**Posable desk bug with glowing eyes**

**Who and why**
- Museum and design shops want a small finished ornament for adults' desks: a bug with six thin legs, two feelers and two blue glowing eyes.
- The shops keep lit samples on the shelf. Their own staff re-pose them, renew the batteries and pay for repairs.
- It isn't sold as a toy.

**Volume and cost**
- 300 a year.
- Works cost of 35 dollars at most, tooling share included.
- Body and limbs must be the maker's own work, not resold goods.

**Size and mass**
- As delivered, it fits a tray of 90 x 90 mm, 80 mm high.
- At least 35 mm free under the belly, so that it reads as long-legged.
- 25 g at most.

**Posing**
- Every leg and feeler is set by hand, without tools, and stays.
- It also stands with three legs in the air: front and rear of one side, and the middle one of the other.
- No leg or feeler comes out under a pull of 5 N.
- Its feet must not scratch a lacquered shelf.

**Light**
- 3 V supply, about 0.015 W, 40 hours on one battery.
- The battery is a common IEC 60086 type.
- Dark in store and transit; the buyer lights it with one movement.
- Staff renew the battery without soldering.

**Surroundings**
- Dry rooms, 10 to 30 °C.

**Maker**
- A small giftware firm with printers, a laser cutter, a mill and lathe, wood tools, sheet and wire benders and small moulding presses. Suppliers do casting, plating, electronics, textiles and packaging.

## Design

## What the bug has to carry

The only steady load is its own weight. I take 20 g, or 0.196 N, against the limit of 25 g. Each leg swivels about an axis across the body, so what matters there is how far its foot stands ahead of or behind its root: 23 mm at most.

- On six feet the most loaded foot carries about 0.037 N: 0.037 x 23 = 0.9 N mm.
- On three, the worst case is left front, right middle and left rear. The right middle foot then takes about 0.39 of the weight: 0.077 N x 23 mm = 1.8 N mm.

So each leg needs a joint that a hand can turn, that holds 1.8 N mm, and that resists a 5 N pull. There are eight such joints with the feelers, in a 35-dollar product.

## Eight joints without joint parts

| Choice | Option | Verdict |
| --- | --- | --- |
| Joint | Wire pushed into an undersize hole in rubber | Chosen: the rubber is bearing, brake and fastening |
| | Screw, washer and nut at each root | 24 extra pieces, and a shell to hold them |
| | Wire in a hard block | No spring behind the friction, so wear ends the grip |
| Battery | CR2032, 0.22 Ah, 3 g | Chosen |
| | CR2025, about 0.16 Ah | 0.16 / 0.005 A = 32 h, under 40 |
| | Two AAA cells | About 23 g, which leaves 2 g for the bug |
| Housing | Cloth tape folded round the cell | Chosen on cost, until the screwed box replaces it |
| | Moulded box with lid and switch | Even a 3,000-dollar mould adds 10 dollars a bug in the first year |

The cost aim led to the tape, which safety overrules. It also keeps the wires free of tooling of their own: they are bent from lists.

## The rubber body

The body is green rubber of 60 Shore A, 20.5 mm wide, 8.6 mm thick and about 58 mm long over its rounded tips. Both ends are bevelled at 45 degrees, which gives it a nose and a tail. Its back is slightly hollow. Before rounding it has 54.5 x 20.5 x 8.6 = 9.6 cm³, so it weighs a little over 11 g.

Each seat is drilled 0.5 mm for a 0.8 mm wire, which stretches it by 60%. I estimate a pressure of 0.8 MPa and a friction of 0.7, both still to be tested. About 6.6 mm of a leg's 7 mm seat grips:

- Pull: 0.8 x (3.14 x 0.8 x 6.6) x 0.7 = 9.3 N.
- Turn: 9.3 N x 0.4 mm = 3.7 N mm, twice the worst need.

Opposite front legs end 6.5 mm apart inside the body. The antenna seats are 6 mm deep and stop about 2.6 mm above the belly. They cross the front leg seats with their axes 1.5 mm apart, which leaves 0.7 mm of rubber between the wires.

## Legs that stand and don't scratch

The roots lie about 46 mm over the table, which leaves 40.7 mm under the belly. The right middle foot stands 32 mm from its root in plan. In the three-leg stance it carries 0.077 N, so the wire sees 0.077 x 32 = 2.5 N mm, or 2.5 / 0.050 mm³ = 50 MPa. A 0.5 mm wire would see about 200 MPa, close to where soft steel yields. So 0.8 mm it is.

Every leg begins with at least 4 mm of straight wire, where jaws can grip it. It then turns down at a knee and ends in a hook or loop. In the stance as delivered, the wire ends finish at least 2 mm above the table. A leg turned far from there can stand on its end, so that end is rounded at 0.35 mm, which leaves a flat only 0.1 mm across. With just 0.15 mm of burr taken off, the flat would be 0.5 mm across, with an edge round it. No two legs have the same bends, which keeps the bug from looking stamped out.

## Light without a board or a cable

Two 5 mm blue LEDs straddle the cell. The anodes lie under it on the can (plus), the cathodes above it on the pole (minus). Their leads start 2.54 mm apart and are sprung open over the 3.2 mm cell, so they press on it. The pole stands 0.3 mm proud and holds the cathodes clear of the can's rim. So far only the cell's own resistance limits the current.

The two LEDs draw about 10 mA together at first and 5 mA later; 3 V x 5 mA = 0.015 W. A strip of cloth tape, 54 x 30 mm, is folded round cell and leads. A foam pad under it takes up the ridges of the anodes and presses them on the can.

For transit, a slip of release paper 8 mm wide lies between the pole and both cathodes. The buyer pulls it out of the packet's open front, and the leads close on the pole.

## How each piece is made at 300 a year

| Piece | Material | Process | What it asks of the shape |
| --- | --- | --- | --- |
| Body | Rubber | Pressed in a one-cavity mould, tumbled, drilled in a jig | Rounded edges, no cores; seats no deeper than the thin drill reaches |
| Six legs, two antennae | Soft galvanised steel wire C4D, bought coated; DX51D is the nearest sheet grade | Free end rounded in a cup burr, then bent and snipped, burr taken off | Round bends, one diameter, a straight first length for the jaws |
| Pad | Double-sided foam | Laser-cut on its liner | A flat outline |
| Cell, LEDs, tape | CR2032, 5 mm LEDs, cloth duct tape | Bought | Leads used as sold, until the resistors and sleeves go on |

Drilling the seats keeps eight thin pins out of the mould. Dry rooms let the wire ends, snipped or rounded, go unplated.

## Legs last

1. Lay the body on a block at its standing height, degrease the back and stick the pad on.
2. Slide the LEDs over the cell, check that they light, put in the slip and wind the tape.
3. Press the packet on the pad.
4. Push in the antennae, just ahead of the packet and outside the LED leads.
5. Back the body's far side and push in each leg with grooved jaws. The jaws' travel sets the depth. The foot slides on the bench, which brings all six into one plane.

The legs go in last because each antenna needs about 8 N, and a push of about 1 N on the back already splays them.

To renew the cell, staff peel off the packet, unwrap it and tape it anew. A bent wire is pulled out and replaced. A worn seat is pierced anew beside the old one.

## Verdicts

| Target | Verdict |
| --- | --- |
| Tray 90 x 90 x 80 mm | Met: about 81 x 75 x 68 mm |
| 35 mm under the belly | Met: 40.7 mm |
| 25 g | Met with the tape: under the 20 g taken. Open with the screwed box: body 11, wires 2, cell 3, LEDs and pad 1 make 17 g, so 8 g is left for it, or about 4 g beside a CR2450 |
| Poses hold, also on three legs | To be tested: 3.7 N mm estimated against 1.8, or against 0.39 x 0.245 N x 23 mm = 2.2 if box and cell bring the bug to 25 g |
| 5 N pull | To be tested: 9 N estimated for legs, 8 N for antennae |
| No scratches | To be tested: as delivered the bug stands on round bends, but a leg turned far from there can set its end on the shelf, where only the rounding of 0.35 mm spares the lacquer |
| 3 V, 0.015 W | 3 V met; power missed at first, since it starts near 0.03 W. A resistor in one lead of each LED, its value to be measured on these LEDs, must hold the pair to 5 mA, at the price of dimmer eyes |
| 40 hours | To be tested: 22 h at 10 mA, 44 h at 5 mA. If the cell falls short even at 5 mA, it must be a CR2450 of about 0.6 Ah, nearly 4 g heavier and set further back, clear of the antennae |
| Common IEC 60086 battery | Met: CR2032 |
| Dark until sold, one movement | To be tested: the slip has to slide out from under leads that the tape presses down, and its 8 mm width has to curl through the 2.8 mm gap between the LED flanges |
| Battery without soldering | Met: at the price of fresh tape now, and with a screwdriver once the box is there |
| Own body and limbs | Met: the body is pressed and drilled, and all eight wires are bent, in the maker's own shop |
| Dry rooms, 10 to 30 °C | To be tested, for grip and adhesives |
| 35 dollars | Not costed: bought parts, labour, box and the mould's share must be added up before release. Served by one simple mould and untooled wires; the printed box costs more than the tape |

What these choices bring with them; grip, current, bare leads and tape stay open:

- If the rubber loses half its grip, the three-leg margin is gone, and the pull falls to about 4.6 N for legs and 4 N for antennae, under the 5 N asked. Aged samples must show how much it loses; a harder rubber would have to make up for it.
- A finger on the back splays the legs, which must then be set again.
- There is no switch. Once the slip is out, the light goes off only by unwrapping.
- The current is above the 3 mA that the cell gives steadily, so the eyes dim and the run time is doubtful. That calls for the resistors, and for the CR2450 if 40 hours still aren't reached.
- An antenna bent inward could short the bare leads, about 1 mm away. They must get insulating sleeves.
- Only tape shuts the cell in, so the bug must be kept from small children. That isn't enough, since a swallowed cell can kill: a printed box with a captive screw in its lid must replace the tape, and its room behind the antennae, its mass, its cost and the slip's way out have to be worked out.
- A stock eraser would be far cheaper than the moulded body, but would be resold goods.

Not yet in the model below:
- The screwed box, the current limit and the sleeves on the LED leads. Without them the bug can't be released.

design.py (build123d, millimetres) builds the pieces and their assembly, and ends with product, the parts list, where each made piece names the folder of its shop programs. Its other words: bodies: what moves as one, the first standing still; joins: how the copies of a body hold; joints: a tree, each at 0 in the pose drawn; flexible: thin and springy; stops: copies that meet at the end of a range; order: each copy with the way it comes from, and how far; show: about six seconds of the product at work; in_place: wound, tied or threaded where it sits; yearly: how many are made in a year; spec: the ratings, loads, sizes and flows of such a product.

FILE: design.py
"""An eraser on six wire legs, with two wire antennae and two LED eyes taped to a coin cell.

The nose points to -x and the bug's left side to -y. Nothing is driven: each wire is gripped by the
rubber, is swivelled there by hand and stays by friction.
"""
import math

from build123d import *


LEFT, RIGHT = -1, 1

# Body: a bevelled eraser, pressed from green rubber of 60 Shore A and slightly hollow along its back.
BODY_L = 54.5  # along the middle layer; about 58 over the rounded tips
BODY_W = 20.5
BODY_T = 8.6
BODY_BEVEL = 45
BODY_BOW = 240  # radius of the middle layer
BODY_EDGE = 1.5  # round the side faces
BODY_TIP = 1.7  # nose and tail
BODY_HEEL = 4  # the blunt ends of the bevels
BODY_Z = 45  # middle layer over the floor

# Wire, and its seats in the rubber. The wire is paper-clip wire, bought bright-galvanised, and is only rounded at its free end, bent and snipped.
# Each seat is drilled undersize in a jig, and the wire stretches it. At about 0.8 MPa and a friction of 0.7 a leg holds
# 9 N of pull and 3.7 N mm of turn. The weight asks under 0.9 N mm on six feet and 1.8 on three; a finger on the back
# splays the legs, which are then set again.
WIRE_STEEL = "galvanised steel DX51D"
WIRE_D = 0.8
WIRE_BURR = 0.15  # taken off the buried end, so that it finds its seat
WIRE_ROUND = 0.35  # round the free end, so that a leg turned onto it doesn't scratch
SEAT_D = 0.5
DIMPLE_D = 1.3
LEG_SEAT = 7  # buried length
LEG_FRONT = -18  # both front roots
LEG_PITCH = {LEFT: 16.5, RIGHT: 19}  # from root to root
LEG_RISE = {LEFT: 0.9, RIGHT: 0.3}  # roots above the middle layer
FRONT, MIDDLE, REAR = range(3)
ANTENNA_SEAT = 6  # buried length
ANTENNA_X = -16.5
ANTENNA_Y = 5
ANTENNA_SPLAY = 5

# Each wire from the mouth of its seat: rows of (straight, turn about the wire, bend, radius), then the straight tip.
# "set" is the angle to which the wire is swivelled in its seat. The first straight, 4 or more, is where it is gripped.
LEGS = {
    "Left front leg": dict(side=LEFT, place=FRONT, set=-19, tip=1, bends=[
        (9.5, 0, 84, 3), (6.5, 0, 9, 70), (1.5, -10, 18, 60),  # knee, bowed shin
        (6, -155, 95, 3), (0, -15, 180, 2.4)]),  # open hook
    "Left middle leg": dict(side=LEFT, place=MIDDLE, set=4, tip=1, bends=[
        (4, 0, 58, 3), (4, 0, 19, 60),  # knee, bowed shin
        (20.6, -160, 150, 3), (0, 0, 150, 2)]),  # loop on edge
    "Left rear leg": dict(side=LEFT, place=REAR, set=50, tip=3, bends=[
        (4, 0, 55, 4.5), (0, -40, 55, 11), (12, -175, 17, 25),  # knee, thigh, reverse bend
        (16.4, -15, 32, 7), (0, 15, 120, 2), (0, 15, 115, 1.8)]),  # ankle, low loop whose tip passes the shin
    "Right front leg": dict(side=RIGHT, place=FRONT, set=-4, tip=4, bends=[
        (4, 0, 46, 3.5), (0, 55, 52, 6), (7.7, -70, 25, 75),  # knee, bowed shin
        (2, -130, 105, 3), (1, 12, 155, 2.2)]),  # loop whose tip passes the shin
    "Right middle leg": dict(side=RIGHT, place=MIDDLE, set=12, tip=3, bends=[
        (4, 0, 37, 3.5), (1, 10, 72, 13), (0, 155, 43, 20),  # knee, thigh, reverse bend
        (20.6, 45, 115, 2), (0, 0, 105, 1.8)]),  # loop that ends beside the shin
    "Right rear leg": dict(side=RIGHT, place=REAR, set=-22, tip=1.5, bends=[
        (8, 0, 71, 5), (9.5, 10, 15, 50), (14.1, 175, 32, 15),  # knee, bowed shin, ankle
        (1, -15, 150, 2.4), (0, 0, 115, 1.8)]),  # loop with its tip turned in
}
ANTENNAE = {
    "Left antenna": dict(side=LEFT, set=-137, tip=1, bends=[(10, 0, 42, 9.5), (0, 0, 53, 6), (0, 0, 73, 4)]),
    "Right antenna": dict(side=RIGHT, set=122, tip=1, bends=[(5.3, 0, 68, 6.5), (4.5, 0, 59, 11.5), (0, 0, 125, 2.6)]),
}

# Coin cell CR2032 (IEC 60086), can (plus) down and pole (minus) up
CELL_D = 20
CELL_H = 3.2
CELL_CAN_H = 2.9
CELL_EDGE = 0.4
CELL_SEAL_D = 18.5
CELL_SEAL_H = 0.1
CELL_POLE_D = 17.6
CELL_POLE_EDGE = 0.15
CELL_X = -5.5
CELL_Y = 1  # the packet overhangs the right flank, where its tape laps; the eyes are centred

# LED, 5 mm (T-1 3/4). Its leads are sold straight and 2.54 apart. Sprung open over the cell, they lie flat on can and pole,
# and tape and pad press them there. The pole stands 0.3 proud, and keeps the cathodes off the can's rim.
LENS_D = 5
LENS_L = 8.6
FLANGE_D = 5.8
FLANGE_T = 1
FLANGE_FLAT = 2.6  # from the axis, on the cathode's side
LEAD = 0.5  # square
LEAD_PITCH = 2.54
LEAD_SPREAD = 10.5  # from the flange to where the leads lie parallel
ANODE_L = 27
CATHODE_L = 25.5
STUB_X = 3.8  # what is left of the lead frame's tie bar, behind the flange
STUB_L = 1.2
STUB_H = 0.8
CHIP_X = 3.4  # the leads end this far inside the lens
HEAD_L = 1.5
POST_H = 0.9  # the anode's head
ANVIL_H = 2  # the cathode's head, which carries the chip
EYE_AHEAD = 21.8  # back of the flange, from the cell's middle
EYE_Y = 4.3
EYE_SPLAY = 5
EYE_TILT = 4
LEAD_Z = (CELL_H + LEAD) / 2  # a lead that lies on the cell, from the cell's middle
EYE_RISE = 0.2  # flange's middle above the cell's

# Tape wrap: a strip of cloth duct tape, torn by hand from the roll, folded taut round cell and leads like a flat sleeve,
# and pinched shut behind. It is drawn as it then lies, about the cell's middle.
TAPE_T = 0.25
TAPE_STRIP = (54, 30)  # round the cell, and along the bug
# Rows of its inside: x, slant of the row (x over y), left and right fold (y, z, half height), and the fullness of the
# folds above and below (2 is an ellipse). Each fold is a thin round bead that runs on from the mouth to the tail.
WRAP_ROWS = [
    (-10.2, 0.04, -9.6, -0.3, 1.1, 8.8, 0.6, 0.7, 10, 12),  # mouth
    (-5, 0.06, -10.5, -0.1, 0.8, 10.2, 0.1, 0.7, 10, 18),
    (0, 0.1, -11.1, 0, 0.7, 10.9, 0, 0.7, 11, 20),  # round the cell
    (5, 0.18, -11.1, -0.2, 0.6, 10.7, 0.4, 0.7, 12, 20),
    (10, 0.28, -11.2, -0.3, 0.5, 10.6, 0.8, 0.7, 20, 20),  # slanted crease
    (19.8, 0.28, -11.3, 0, 0.35, 9.3, 0.15, 0.05, 30, 30),  # tail
]
WRAP_STEP = 0.75  # from section to section
WRAP_CREASE = 10  # at the cell's rear edge the top steps down
WRAP_CREASE_H = 0.6
WRAP_POCKET = 12.5  # the room behind the cell ends
WRAP_SHUT = 15  # top and bottom have met, and stick together
WRAP_SHUT_H = 0.05  # half the adhesive between them
WRAP_TAPER = 5  # the sleeve thins toward each fold over this width
WRAP_BEAD = 1.8  # width of a fold's bead along the tail
WRAP_SLACK = 2  # the tape leaves the cell's faces over this width beyond its rim
WRAP_RIDGE = 1.3  # half width of the ridge over a lead, at the mouth and underneath
WRAP_SPAN = 3  # and where the top spans both leads
TAIL_CROWN = 0.6  # the pinched tail's middle, above its folds
RIB_PITCH = 2.4  # the cloth's cross threads stand out of its face
RIB_H = 0.08
CRUMPLE_H = 0.4
CRUMPLE_PITCH = 7.5  # across the tail
CRUMPLE_Y = -3.5  # the middle crest
DENT_AT = (10, 6.5)  # where the tape is pressed down beside the cell
DENT_R = 1.4
DENT_DEPTH = 0.8
WRAP_LAP = 4  # the tape is double underneath, to the right of this y
WRAP_LAP_END = 35  # it comes loose so many degrees short of the right fold
WRAP_FLARE = 12  # and stands off at this angle
WRAP_LOOSE = 2.4, 0.5  # length of that loose end, at the mouth and further back
WRAP_TEAR = [  # ragged rear edge from left to right, without its loose threads
    (14.3, -12), (14.6, -11.1), (15.2, -10.5), (14.7, -9.8), (14.9, -9.2), (13.7, -9), (13.4, -7.2), (14.1, -5.6),
    (14.4, -4.5), (13.8, -3.6), (13.9, -3.1), (12.9, -2.9), (14.2, -1.2), (15.4, 0.8), (15.7, 2.3), (17.1, 3.7), (17, 4.6),
    (18.5, 6.1), (18.3, 7), (19.8, 8.7), (19.6, 12)]

# Double-sided foam pad, centred under the cell. Its rubber-based adhesive takes to the tape's polyethylene and the
# degreased eraser: about 24 N of pull at 0.1 MPa. It takes up the body's bow, and the tape's ridges sink into it,
# so that the foam presses the anodes on the can
PAD_L = 18
PAD_W = 14
PAD_T = 1
PAD_R = 3


def on_body(x, rise):
    """Height over the body's middle of the bowed layer that lies `rise` above the middle layer."""
    return BODY_BOW - math.sqrt((BODY_BOW - rise) ** 2 - x**2)


def bump(distance, width):
    """A soft hump: 1 at its middle, and a third of that `width` away."""
    return math.exp(-((distance / width) ** 2))


def ease(value, start, end):
    """A soft step: 0 up to `start`, and 1 from `end` on."""
    f = min(max((value - start) / (end - start), 0), 1)
    return f * f * (3 - 2 * f)


def mix(a, b, share):
    return a + (b - a) * share


def leg_seat(leg):
    """The mouth of a leg's seat in the body; x_dir points out of it."""
    side = leg["side"]
    x = LEG_FRONT + leg["place"] * LEG_PITCH[side]
    return Plane((x, side * BODY_W / 2, on_body(x, LEG_RISE[side])), x_dir=(0, side, 0), z_dir=(0, 0, 1))


def antenna_seat(antenna):
    """The mouth of an antenna's seat in the body; x_dir points out of it."""
    splay = math.radians(ANTENNA_SPLAY)
    mouth = (ANTENNA_X, antenna["side"] * ANTENNA_Y, on_body(ANTENNA_X, BODY_T / 2))
    return Plane(mouth, x_dir=(0, antenna["side"] * math.sin(splay), math.cos(splay)), z_dir=(-1, 0, 0))


def seated(wire, seat, buried):
    """The wire with its seat, and its first straight lengthened by what is buried there."""
    (straight, *knee), *others = wire["bends"]
    return {**wire, "seat": seat, "buried": buried, "bends": [(buried + straight, *knee), *others]}


WIRES = {name: seated(leg, leg_seat(leg), LEG_SEAT) for name, leg in LEGS.items()}
WIRES |= {name: seated(antenna, antenna_seat(antenna), ANTENNA_SEAT) for name, antenna in ANTENNAE.items()}
WIRE_HEADING, WIRE_TOWARD = (1, 0, 0), (0, 0, -1)


def make_eraser():
    """The body as it leaves the mould."""
    def bowed(along, rise):
        angle = along / BODY_BOW
        return (BODY_BOW - rise) * math.sin(angle), BODY_BOW - (BODY_BOW - rise) * math.cos(angle)

    half, skew = BODY_T / 2, BODY_T / 2 / math.tan(math.radians(BODY_BEVEL))
    with BuildPart() as eraser:
        with BuildSketch(Plane.XZ) as profile:
            with BuildLine():
                back = ThreePointArc(bowed(skew - BODY_L / 2, half), bowed(0, half), bowed(skew + BODY_L / 2, half))
                belly = ThreePointArc(bowed(-skew - BODY_L / 2, -half), bowed(0, -half), bowed(BODY_L / 2 - skew, -half))
                Line(back @ 0, belly @ 0)  # nose
                Line(back @ 1, belly @ 1)  # tail
            make_face()
            fillet(profile.vertices().sort_by(Axis.X)[1:3], BODY_HEEL)
            corners = profile.vertices().sort_by(Axis.X)
            fillet([corners[0], corners[-1]], BODY_TIP)
        extrude(amount=BODY_W / 2, both=True)
        fillet(eraser.faces().filter_by(Plane.XZ).edges(), BODY_EDGE)
    return eraser.part


def make_body():
    with BuildPart() as body:
        add(make_eraser())
        for wire in WIRES.values():  # seats, each with a dimple that leads its wire in
            seat, depth = wire["seat"], wire["buried"]
            with BuildSketch(seat):
                Polygon((-depth, 0), (DIMPLE_D / 2, 0), (DIMPLE_D / 2, DIMPLE_D), ((SEAT_D - DIMPLE_D) / 2, SEAT_D / 2), (-depth, SEAT_D / 2), align=None)
            revolve(axis=Axis(seat.origin, seat.x_dir), mode=Mode.SUBTRACT)
    return body.part


def bent_wire(name):
    """A wire with its origin at the mouth of its seat."""
    wire = WIRES[name]
    start = Vector(-wire["buried"], 0, 0)
    at, heading, toward = start, Vector(WIRE_HEADING), Vector(WIRE_TOWARD)
    with BuildPart() as bent:
        with BuildLine():
            for straight, turn, angle, radius in wire["bends"]:
                if straight:
                    at = Line(at, at + heading * straight) @ 1
                toward = toward.rotate(Axis((0, 0, 0), heading), turn)
                normal = heading.cross(toward)
                pivot = Axis(at + toward * radius, normal)
                middle, end = (Vector(Vertex(at).rotate(pivot, a)) for a in (angle / 2, angle))
                at = ThreePointArc(at, middle, end) @ 1
                heading, toward = (v.rotate(Axis((0, 0, 0), normal), angle) for v in (heading, toward))
            Line(at, at + heading * wire["tip"])
        with BuildSketch(Plane(start, z_dir=WIRE_HEADING)):
            Circle(WIRE_D / 2)
        sweep()
        chamfer(bent.faces().filter_by(GeomType.PLANE).sort_by(Axis.X)[0].edges(), WIRE_BURR)  # buried end
        fillet(bent.faces().filter_by(GeomType.PLANE).sort_by(Axis.X)[-1].edges(), WIRE_ROUND)  # free end
    return bent.part


def make_left_front_leg():
    return bent_wire("Left front leg")


def make_left_middle_leg():
    return bent_wire("Left middle leg")


def make_left_rear_leg():
    return bent_wire("Left rear leg")


def make_right_front_leg():
    return bent_wire("Right front leg")


def make_right_middle_leg():
    return bent_wire("Right middle leg")


def make_right_rear_leg():
    return bent_wire("Right rear leg")


def make_left_antenna():
    return bent_wire("Left antenna")


def make_right_antenna():
    return bent_wire("Right antenna")


def make_cell_can():
    with BuildPart() as can:
        with BuildSketch():
            Circle(CELL_D / 2)
        extrude(amount=CELL_CAN_H)
        fillet(can.edges().filter_by(GeomType.CIRCLE), CELL_EDGE)
    return can.part


def make_cell_seal():
    with BuildPart() as seal:
        with BuildSketch(Plane.XY.offset(CELL_CAN_H)):
            Circle(CELL_SEAL_D / 2)
            Circle(CELL_POLE_D / 2, mode=Mode.SUBTRACT)
        extrude(amount=CELL_SEAL_H)
    return seal.part


def make_cell_pole():
    with BuildPart() as pole:
        with BuildSketch(Plane.XY.offset(CELL_CAN_H)):
            Circle(CELL_POLE_D / 2)
        extrude(amount=CELL_H - CELL_CAN_H)
        fillet(pole.faces().sort_by(Axis.Z)[-1].edges(), CELL_POLE_EDGE)
    return pole.part


def led_lead(way, length, head):
    """A lead above (way 1) or below (-1) the cell. The origin is the middle of the flange's back."""
    root, flat = way * LEAD_PITCH / 2, way * LEAD_Z - EYE_RISE
    line = [(-CHIP_X, root + CHIP_X * math.tan(math.radians(EYE_TILT))), (0, root), (LEAD_SPREAD, flat), (length, flat)]
    with BuildPart() as lead:
        with BuildSketch(Plane.XZ):
            Polygon(*[(x, z - LEAD / 2) for x, z in line], *[(x, z + LEAD / 2) for x, z in line[::-1]], align=None)
            with Locations((STUB_X, root + (flat - root) * STUB_X / LEAD_SPREAD)):
                Rectangle(STUB_L, STUB_H, rotation=math.degrees(math.atan2(flat - root, LEAD_SPREAD)))
            with Locations((-CHIP_X, line[0][1] - way * (head - LEAD) / 3)):
                Rectangle(HEAD_L, head, rotation=-EYE_TILT)
        extrude(amount=LEAD / 2, both=True)
    return lead.part


def make_led_anode():
    return led_lead(-1, ANODE_L, POST_H)


def make_led_cathode():
    return led_lead(1, CATHODE_L, ANVIL_H)


def make_led_lens():
    aim = Plane.XY.rotated((0, EYE_TILT, 0))
    barrel = LENS_L - LENS_D / 2
    leads = make_led_anode(), make_led_cathode()
    with BuildPart() as lens:
        with BuildSketch(aim):
            with BuildLine():
                Polyline((-LENS_L, 0), (0, 0), (0, FLANGE_D / 2), (-FLANGE_T, FLANGE_D / 2), (-FLANGE_T, LENS_D / 2), (-barrel, LENS_D / 2))
                CenterArc((-barrel, 0), LENS_D / 2, 90, 90)
            make_face()
        revolve(axis=Axis(aim.origin, aim.x_dir))
        split(bisect_by=aim.offset(FLANGE_FLAT), keep=Keep.BOTTOM)
        add(leads, mode=Mode.SUBTRACT)
    return lens.part


def wrap_section(x, skin):
    """The wrap's inside at x (skin 0), or its outside (skin TAPE_T) with the tape's end lapped over it."""
    before, after = next(pair for pair in zip(WRAP_ROWS, WRAP_ROWS[1:]) if x <= pair[1][0] or pair[1] is WRAP_ROWS[-1])
    row = [mix(a, b, (x - before[0]) / (after[0] - before[0])) for a, b in zip(before, after)]
    slant, left, right, (full_above, full_below) = row[1], row[2:5], row[5:8], row[8:]
    inward = ease(x, WRAP_ROWS[0][0], WRAP_ROWS[1][0])
    crease = WRAP_CREASE_H * ease(x, WRAP_CREASE, WRAP_CREASE + WRAP_STEP)
    shut = ease(x, WRAP_CREASE, WRAP_SHUT)
    lead_y = EYE_Y - (EYE_AHEAD + x) * math.tan(math.radians(EYE_SPLAY))
    tent = LEAD * (1 - ease(x, ANODE_L - EYE_AHEAD, WRAP_CREASE))
    rib = RIB_H * math.sin(math.pi * x / RIB_PITCH) ** 2 if skin else 0

    def ridges(y, width):
        """How far the two leads lift the tape off one face of the cell."""
        return tent * (1 - math.prod(1 - bump(y + CELL_Y - side * lead_y, width) for side in (LEFT, RIGHT)))

    def point(degrees):
        across = math.cos(math.radians(degrees))
        y = mix(left[0] - skin, right[0] + skin, (1 + across) / 2)
        at = Vector(x + slant * y, y)
        fold_y, fold_z, fold_h = right if across > 0 else left
        near, bead = (bump(abs(fold_y) + skin - abs(y), width) for width in (WRAP_TAPER, WRAP_BEAD))
        slack = 1 - bump(max(at.length - CELL_D / 2, 0), WRAP_SLACK)
        crumple = CRUMPLE_H * math.cos(2 * math.pi * (y - CRUMPLE_Y) / CRUMPLE_PITCH)
        tail = mix(left[1], right[1], (1 + across) / 2) + (TAIL_CROWN + crumple) * (1 - bead)
        dent = DENT_DEPTH * slack * bump((at - Vector(DENT_AT)).length, DENT_R)
        low = mix(-CELL_H / 2, fold_z - fold_h, slack * near) - ridges(y, WRAP_RIDGE)
        high = mix(CELL_H / 2, fold_z + fold_h, slack * near) + ridges(y, mix(WRAP_RIDGE, WRAP_SPAN, inward)) + rib * (1 - near) - dent
        gap = mix(WRAP_SHUT_H, fold_h, bead)
        low, high = mix(low, tail - gap, shut), mix(high - crease * (1 - bead), tail + gap, shut)
        middle, half = (high + low) / 2, (high - low) / 2 + skin
        if 0 <= degrees <= 180:
            return at + Vector(0, 0, middle + half * math.sqrt(1 - abs(across) ** full_above))
        lap = skin * ease(y, WRAP_LAP - 1, WRAP_LAP + 1) if degrees > 180 else 0
        return at + Vector(0, 0, middle - half * math.sqrt(1 - abs(across) ** full_below) - lap)

    if not skin:
        halves = range(0, 185, 5), range(180, 365, 5)
        return Face(Wire([Edge.make_spline([point(a) for a in angles], parameters=list(angles)) for angles in halves]))
    angles = range(-WRAP_LAP_END, 365 - WRAP_LAP_END, 5)
    tape = Edge.make_spline([point(a) for a in angles], parameters=list(angles))
    flap = (tape % 0).rotate(Axis((0, 0, 0), (1, -slant, 0)), -WRAP_FLARE) * mix(*WRAP_LOOSE, inward)
    return Face(Wire([tape, *Wire.make_polygon([tape @ 1, tape @ 1 + flap, tape @ 0 + flap, tape @ 0], close=False).edges()]))


def make_tape_wrap():
    mouth, end = WRAP_ROWS[0][0], WRAP_ROWS[-1][0]
    places = [mouth + k * WRAP_STEP for k in range(round((end - mouth) / WRAP_STEP) + 1)]
    outside = [wrap_section(x, TAPE_T) for x in places]
    inside = [wrap_section(x, 0) for x in places if x < WRAP_SHUT]
    with BuildPart() as room:
        loft(inside)
        split(bisect_by=Plane((WRAP_POCKET, 0, 0), z_dir=(1, -WRAP_ROWS[-1][1], 0)), keep=Keep.BOTTOM)
    with BuildPart() as wrap:
        loft(outside)
        add(room.part, mode=Mode.SUBTRACT)
        with BuildSketch():
            Polygon(*WRAP_TEAR[::-1], (2 * end, WRAP_TEAR[0][1]), (2 * end, WRAP_TEAR[-1][1]), align=None)
        extrude(amount=CELL_H, both=True, mode=Mode.SUBTRACT)
    return wrap.part


def make_pad():
    with BuildPart() as pad:
        with BuildSketch():
            RectangleRounded(PAD_L, PAD_W, PAD_R)
        extrude(amount=PAD_T)
    return pad.part


BODY_AT = Location((0, 0, BODY_Z))
PAD_SLOPE = math.degrees(math.asin(CELL_X / (BODY_BOW - BODY_T / 2)))  # the packet lies as the back does under it
PAD_AT = BODY_AT * Location((CELL_X, CELL_Y, on_body(CELL_X, BODY_T / 2)), (0, -PAD_SLOPE, 0))
WRAP_AT = PAD_AT * Pos(Z=PAD_T + TAPE_T + CELL_H / 2)
CELL_AT = WRAP_AT * Pos(Z=-CELL_H / 2)
EYES_AT = [WRAP_AT * Location((-EYE_AHEAD, side * EYE_Y - CELL_Y, EYE_RISE), (0, 0, -side * EYE_SPLAY)) for side in (LEFT, RIGHT)]


def wire_at(name):
    return BODY_AT * WIRES[name]["seat"].location * Rot(X=WIRES[name]["set"])


if __name__ == "__main__":
    lens, anode, cathode = make_led_lens(), make_led_anode(), make_led_cathode()
    assembly = Compound(children=[
        BODY_AT * make_body(),  # Body-1
        wire_at("Left front leg") * make_left_front_leg(),  # Left front leg-1
        wire_at("Left middle leg") * make_left_middle_leg(),  # Left middle leg-1
        wire_at("Left rear leg") * make_left_rear_leg(),  # Left rear leg-1
        wire_at("Right front leg") * make_right_front_leg(),  # Right front leg-1
        wire_at("Right middle leg") * make_right_middle_leg(),  # Right middle leg-1
        wire_at("Right rear leg") * make_right_rear_leg(),  # Right rear leg-1
        wire_at("Left antenna") * make_left_antenna(),  # Left antenna-1
        wire_at("Right antenna") * make_right_antenna(),  # Right antenna-1
        PAD_AT * make_pad(),  # Pad-1
        WRAP_AT * make_tape_wrap(),  # Tape wrap-1
        CELL_AT * make_cell_can(),  # Cell can-1
        CELL_AT * make_cell_seal(),  # Cell seal-1
        CELL_AT * make_cell_pole(),  # Cell pole-1
        *[place * lens for place in EYES_AT],  # LED lens
        *[place * anode for place in EYES_AT],  # LED anode
        *[place * cathode for place in EYES_AT],  # LED cathode
    ])

CELL = "lithium coin and small cell CR2032, 3 V, 0.22 Ah"
LED = "LED 5 mm blue, milky lens, 3 V 20 mA"
TAPE = f"cloth duct tape, purple, polyethylene-coated, {TAPE_T} thick, strip of {TAPE_STRIP[0]} x {TAPE_STRIP[1]} off the roll"


# How far a wire swivels from its setting, and what it meets at each end; the others turn all round.
SWIVELS = {
    "Left front leg": ((-257, "Left rear leg-1"), (66, "Left middle leg-1")),
    "Left rear leg": ((-83, "Left front leg-1"), (243, "Left front leg-1")),
    "Right front leg": ((-50, "Right middle leg-1"), (122, "Right antenna-1")),
    "Right middle leg": ((-69, "Right rear leg-1"), (86, "Right antenna-1")),
    "Right antenna": ((-213, "Left antenna-1"), (140, "Left antenna-1")),
}


def wire_joint(name):
    """The rubber's grip: the wire swivels in it by hand, and can be pulled right out."""
    wire = WIRES[name]
    ranges = {"slide": [0, wire["buried"]]}
    if name in SWIVELS:
        ranges["turn"] = [angle for angle, _ in SWIVELS[name]]
    return {"name": name.lower(), "type": "turn-slide", "on": "body", "moves": name.lower(),
            "at": list(wire["seat"].origin + BODY_AT.position), "axis": list(wire["seat"].x_dir), "range": ranges,
            "comes_out": True, "holds_by": [f"{name}-1", "Body-1"], "lifted": name in LEGS}


def push_in(name):
    """Grooved jaws hold the wire by its first straight and push along it with about 9 N; their travel sets the depth."""
    return {"put": [f"{name}-1"], "from": list(WIRES[name]["seat"].x_dir), "travel": 2 * WIRES[name]["buried"]}


# Supply: one 3 V rail from the CR2032, about 5 to 10 mA, limited by the cell's own resistance. There is no cable or switch:
# can (plus) - both anodes - the two LEDs in parallel - both cathodes - pole (minus). That is over the cell's steady 3 mA,
# so the eyes dim as it runs down, in 22 to 44 hours. To change the cell, the packet is peeled off its pad and taped anew.
# For store and transit a slip of release paper, 8 wide, lies between the pole and both cathodes and keeps the eyes dark.
# It is packing, not a piece: the buyer pulls it out of the mouth, and the leads spring shut on the pole
# Only tape shuts the cell in, so the bug is no toy for small children.
product = {
    "name": "LED wire-leg bug craft",
    "yearly": 300,
    "pieces": {
        "Body": {"folder": "body", "material": "rubber", "finish": "#55d62c rubber"},
        **{name: {"folder": name.lower().replace(" ", "_"), "material": WIRE_STEEL, "finish": "zinc steel"} for name in WIRES},
        "Pad": {"folder": "pad", "material": "foam", "finish": "dark grey foam"},
        "Tape wrap": {"bought": TAPE, "material": "fabric", "finish": "#31089c plastic", "inside": "#d9d2cf plastic", "grams": 0.35, "flexible": True},
        "Cell can": {"bought": CELL, "material": "nickel steel can with filling", "finish": "steel", "grams": 2.25},
        "Cell seal": {"bought": CELL, "material": "pp", "finish": "black plastic", "grams": 0.01},
        "Cell pole": {"bought": CELL, "material": "stainless steel", "finish": "stainless steel", "grams": 0.69},
        "LED lens": {"bought": LED, "material": "epoxy", "finish": "#a5c4ff plastic", "grams": 0.19},  # the lens is translucent
        "LED anode": {"bought": LED, "material": "tinned steel", "finish": "steel", "grams": 0.06},
        "LED cathode": {"bought": LED, "material": "tinned steel", "finish": "steel", "grams": 0.06},
    },
    "bodies": {"body": ["Body-1"], **{name.lower(): [f"{name}-1"] for name in WIRES}},
    "joins": [  # the glue is the adhesive of tape and pad; the leads hold on the cell by their own spring, under the tape
        ["Pad-1", "Body-1", "glue"],
        ["Tape wrap-1", "Pad-1", "glue"],
        ["Tape wrap-1", "Cell pole-1", "glue"],
        ["Tape wrap-1", "Cell can-1", "glue"],
        *[[f"LED {lead}-{n}", "Tape wrap-1", "glue"] for lead in ("anode", "cathode") for n in (1, 2)],
    ],
    "joints": [wire_joint(name) for name in WIRES],
    "stops": [{"joint": f"{name.lower()}.turn", "at": angle, "between": [f"{name}-1", other]} for name, ends in SWIVELS.items() for angle, other in ends],
    "order": [  # all that is pressed down goes on while the body lies on a block, and the legs go in last
        {"put": ["Body-1"]},
        {"put": ["Pad-1"], "from": [0, 0, 1], "travel": 10},
        {"group": "light", "steps": [
            {"put": ["Cell can-1", "Cell seal-1", "Cell pole-1"]},
            *[{"put": [f"LED {part}-{n}" for part in ("lens", "anode", "cathode")], "from": list(-Plane(place).x_dir), "travel": 20}
              for n, place in enumerate(EYES_AT, 1)],
            {"put": ["Tape wrap-1"], "in_place": "wound"}]},
        {"put": ["@light"], "from": [0, 0, 1], "travel": 15},
        *[push_in(name) for name in ANTENNAE],
        # The block holds the body at its standing height, and its far side is backed. Each leg goes in with its foot
        # sliding on the bench, which clocks it and brings all six feet into one plane.
        *[push_in(name) for name in LEGS],
    ],
    "show": [
        {"light": True, "seconds": 1},
        {"move": {"left antenna.turn": -40, "right antenna.turn": 30}, "seconds": 0.8},
        {"move": {"left antenna.turn": 30, "right antenna.turn": -30, "left front leg.turn": -40, "right middle leg.turn": 15, "left rear leg.turn": 20}, "seconds": 1},
        {"move": {"left antenna.turn": 0, "right antenna.turn": 0, "left front leg.turn": 0, "right middle leg.turn": 0, "left rear leg.turn": 0}, "seconds": 1},
        {"move": {"right front leg.turn": 85, "left middle leg.turn": 20, "right rear leg.turn": -20}, "seconds": 1.2},
        {"move": {"right front leg.turn": 0, "left middle leg.turn": 0, "right rear leg.turn": 0}, "seconds": 1.2},
    ],
    "spec": {"grams": 20, "volts": 3, "watts": 0.015, "run_hours": 40},
}
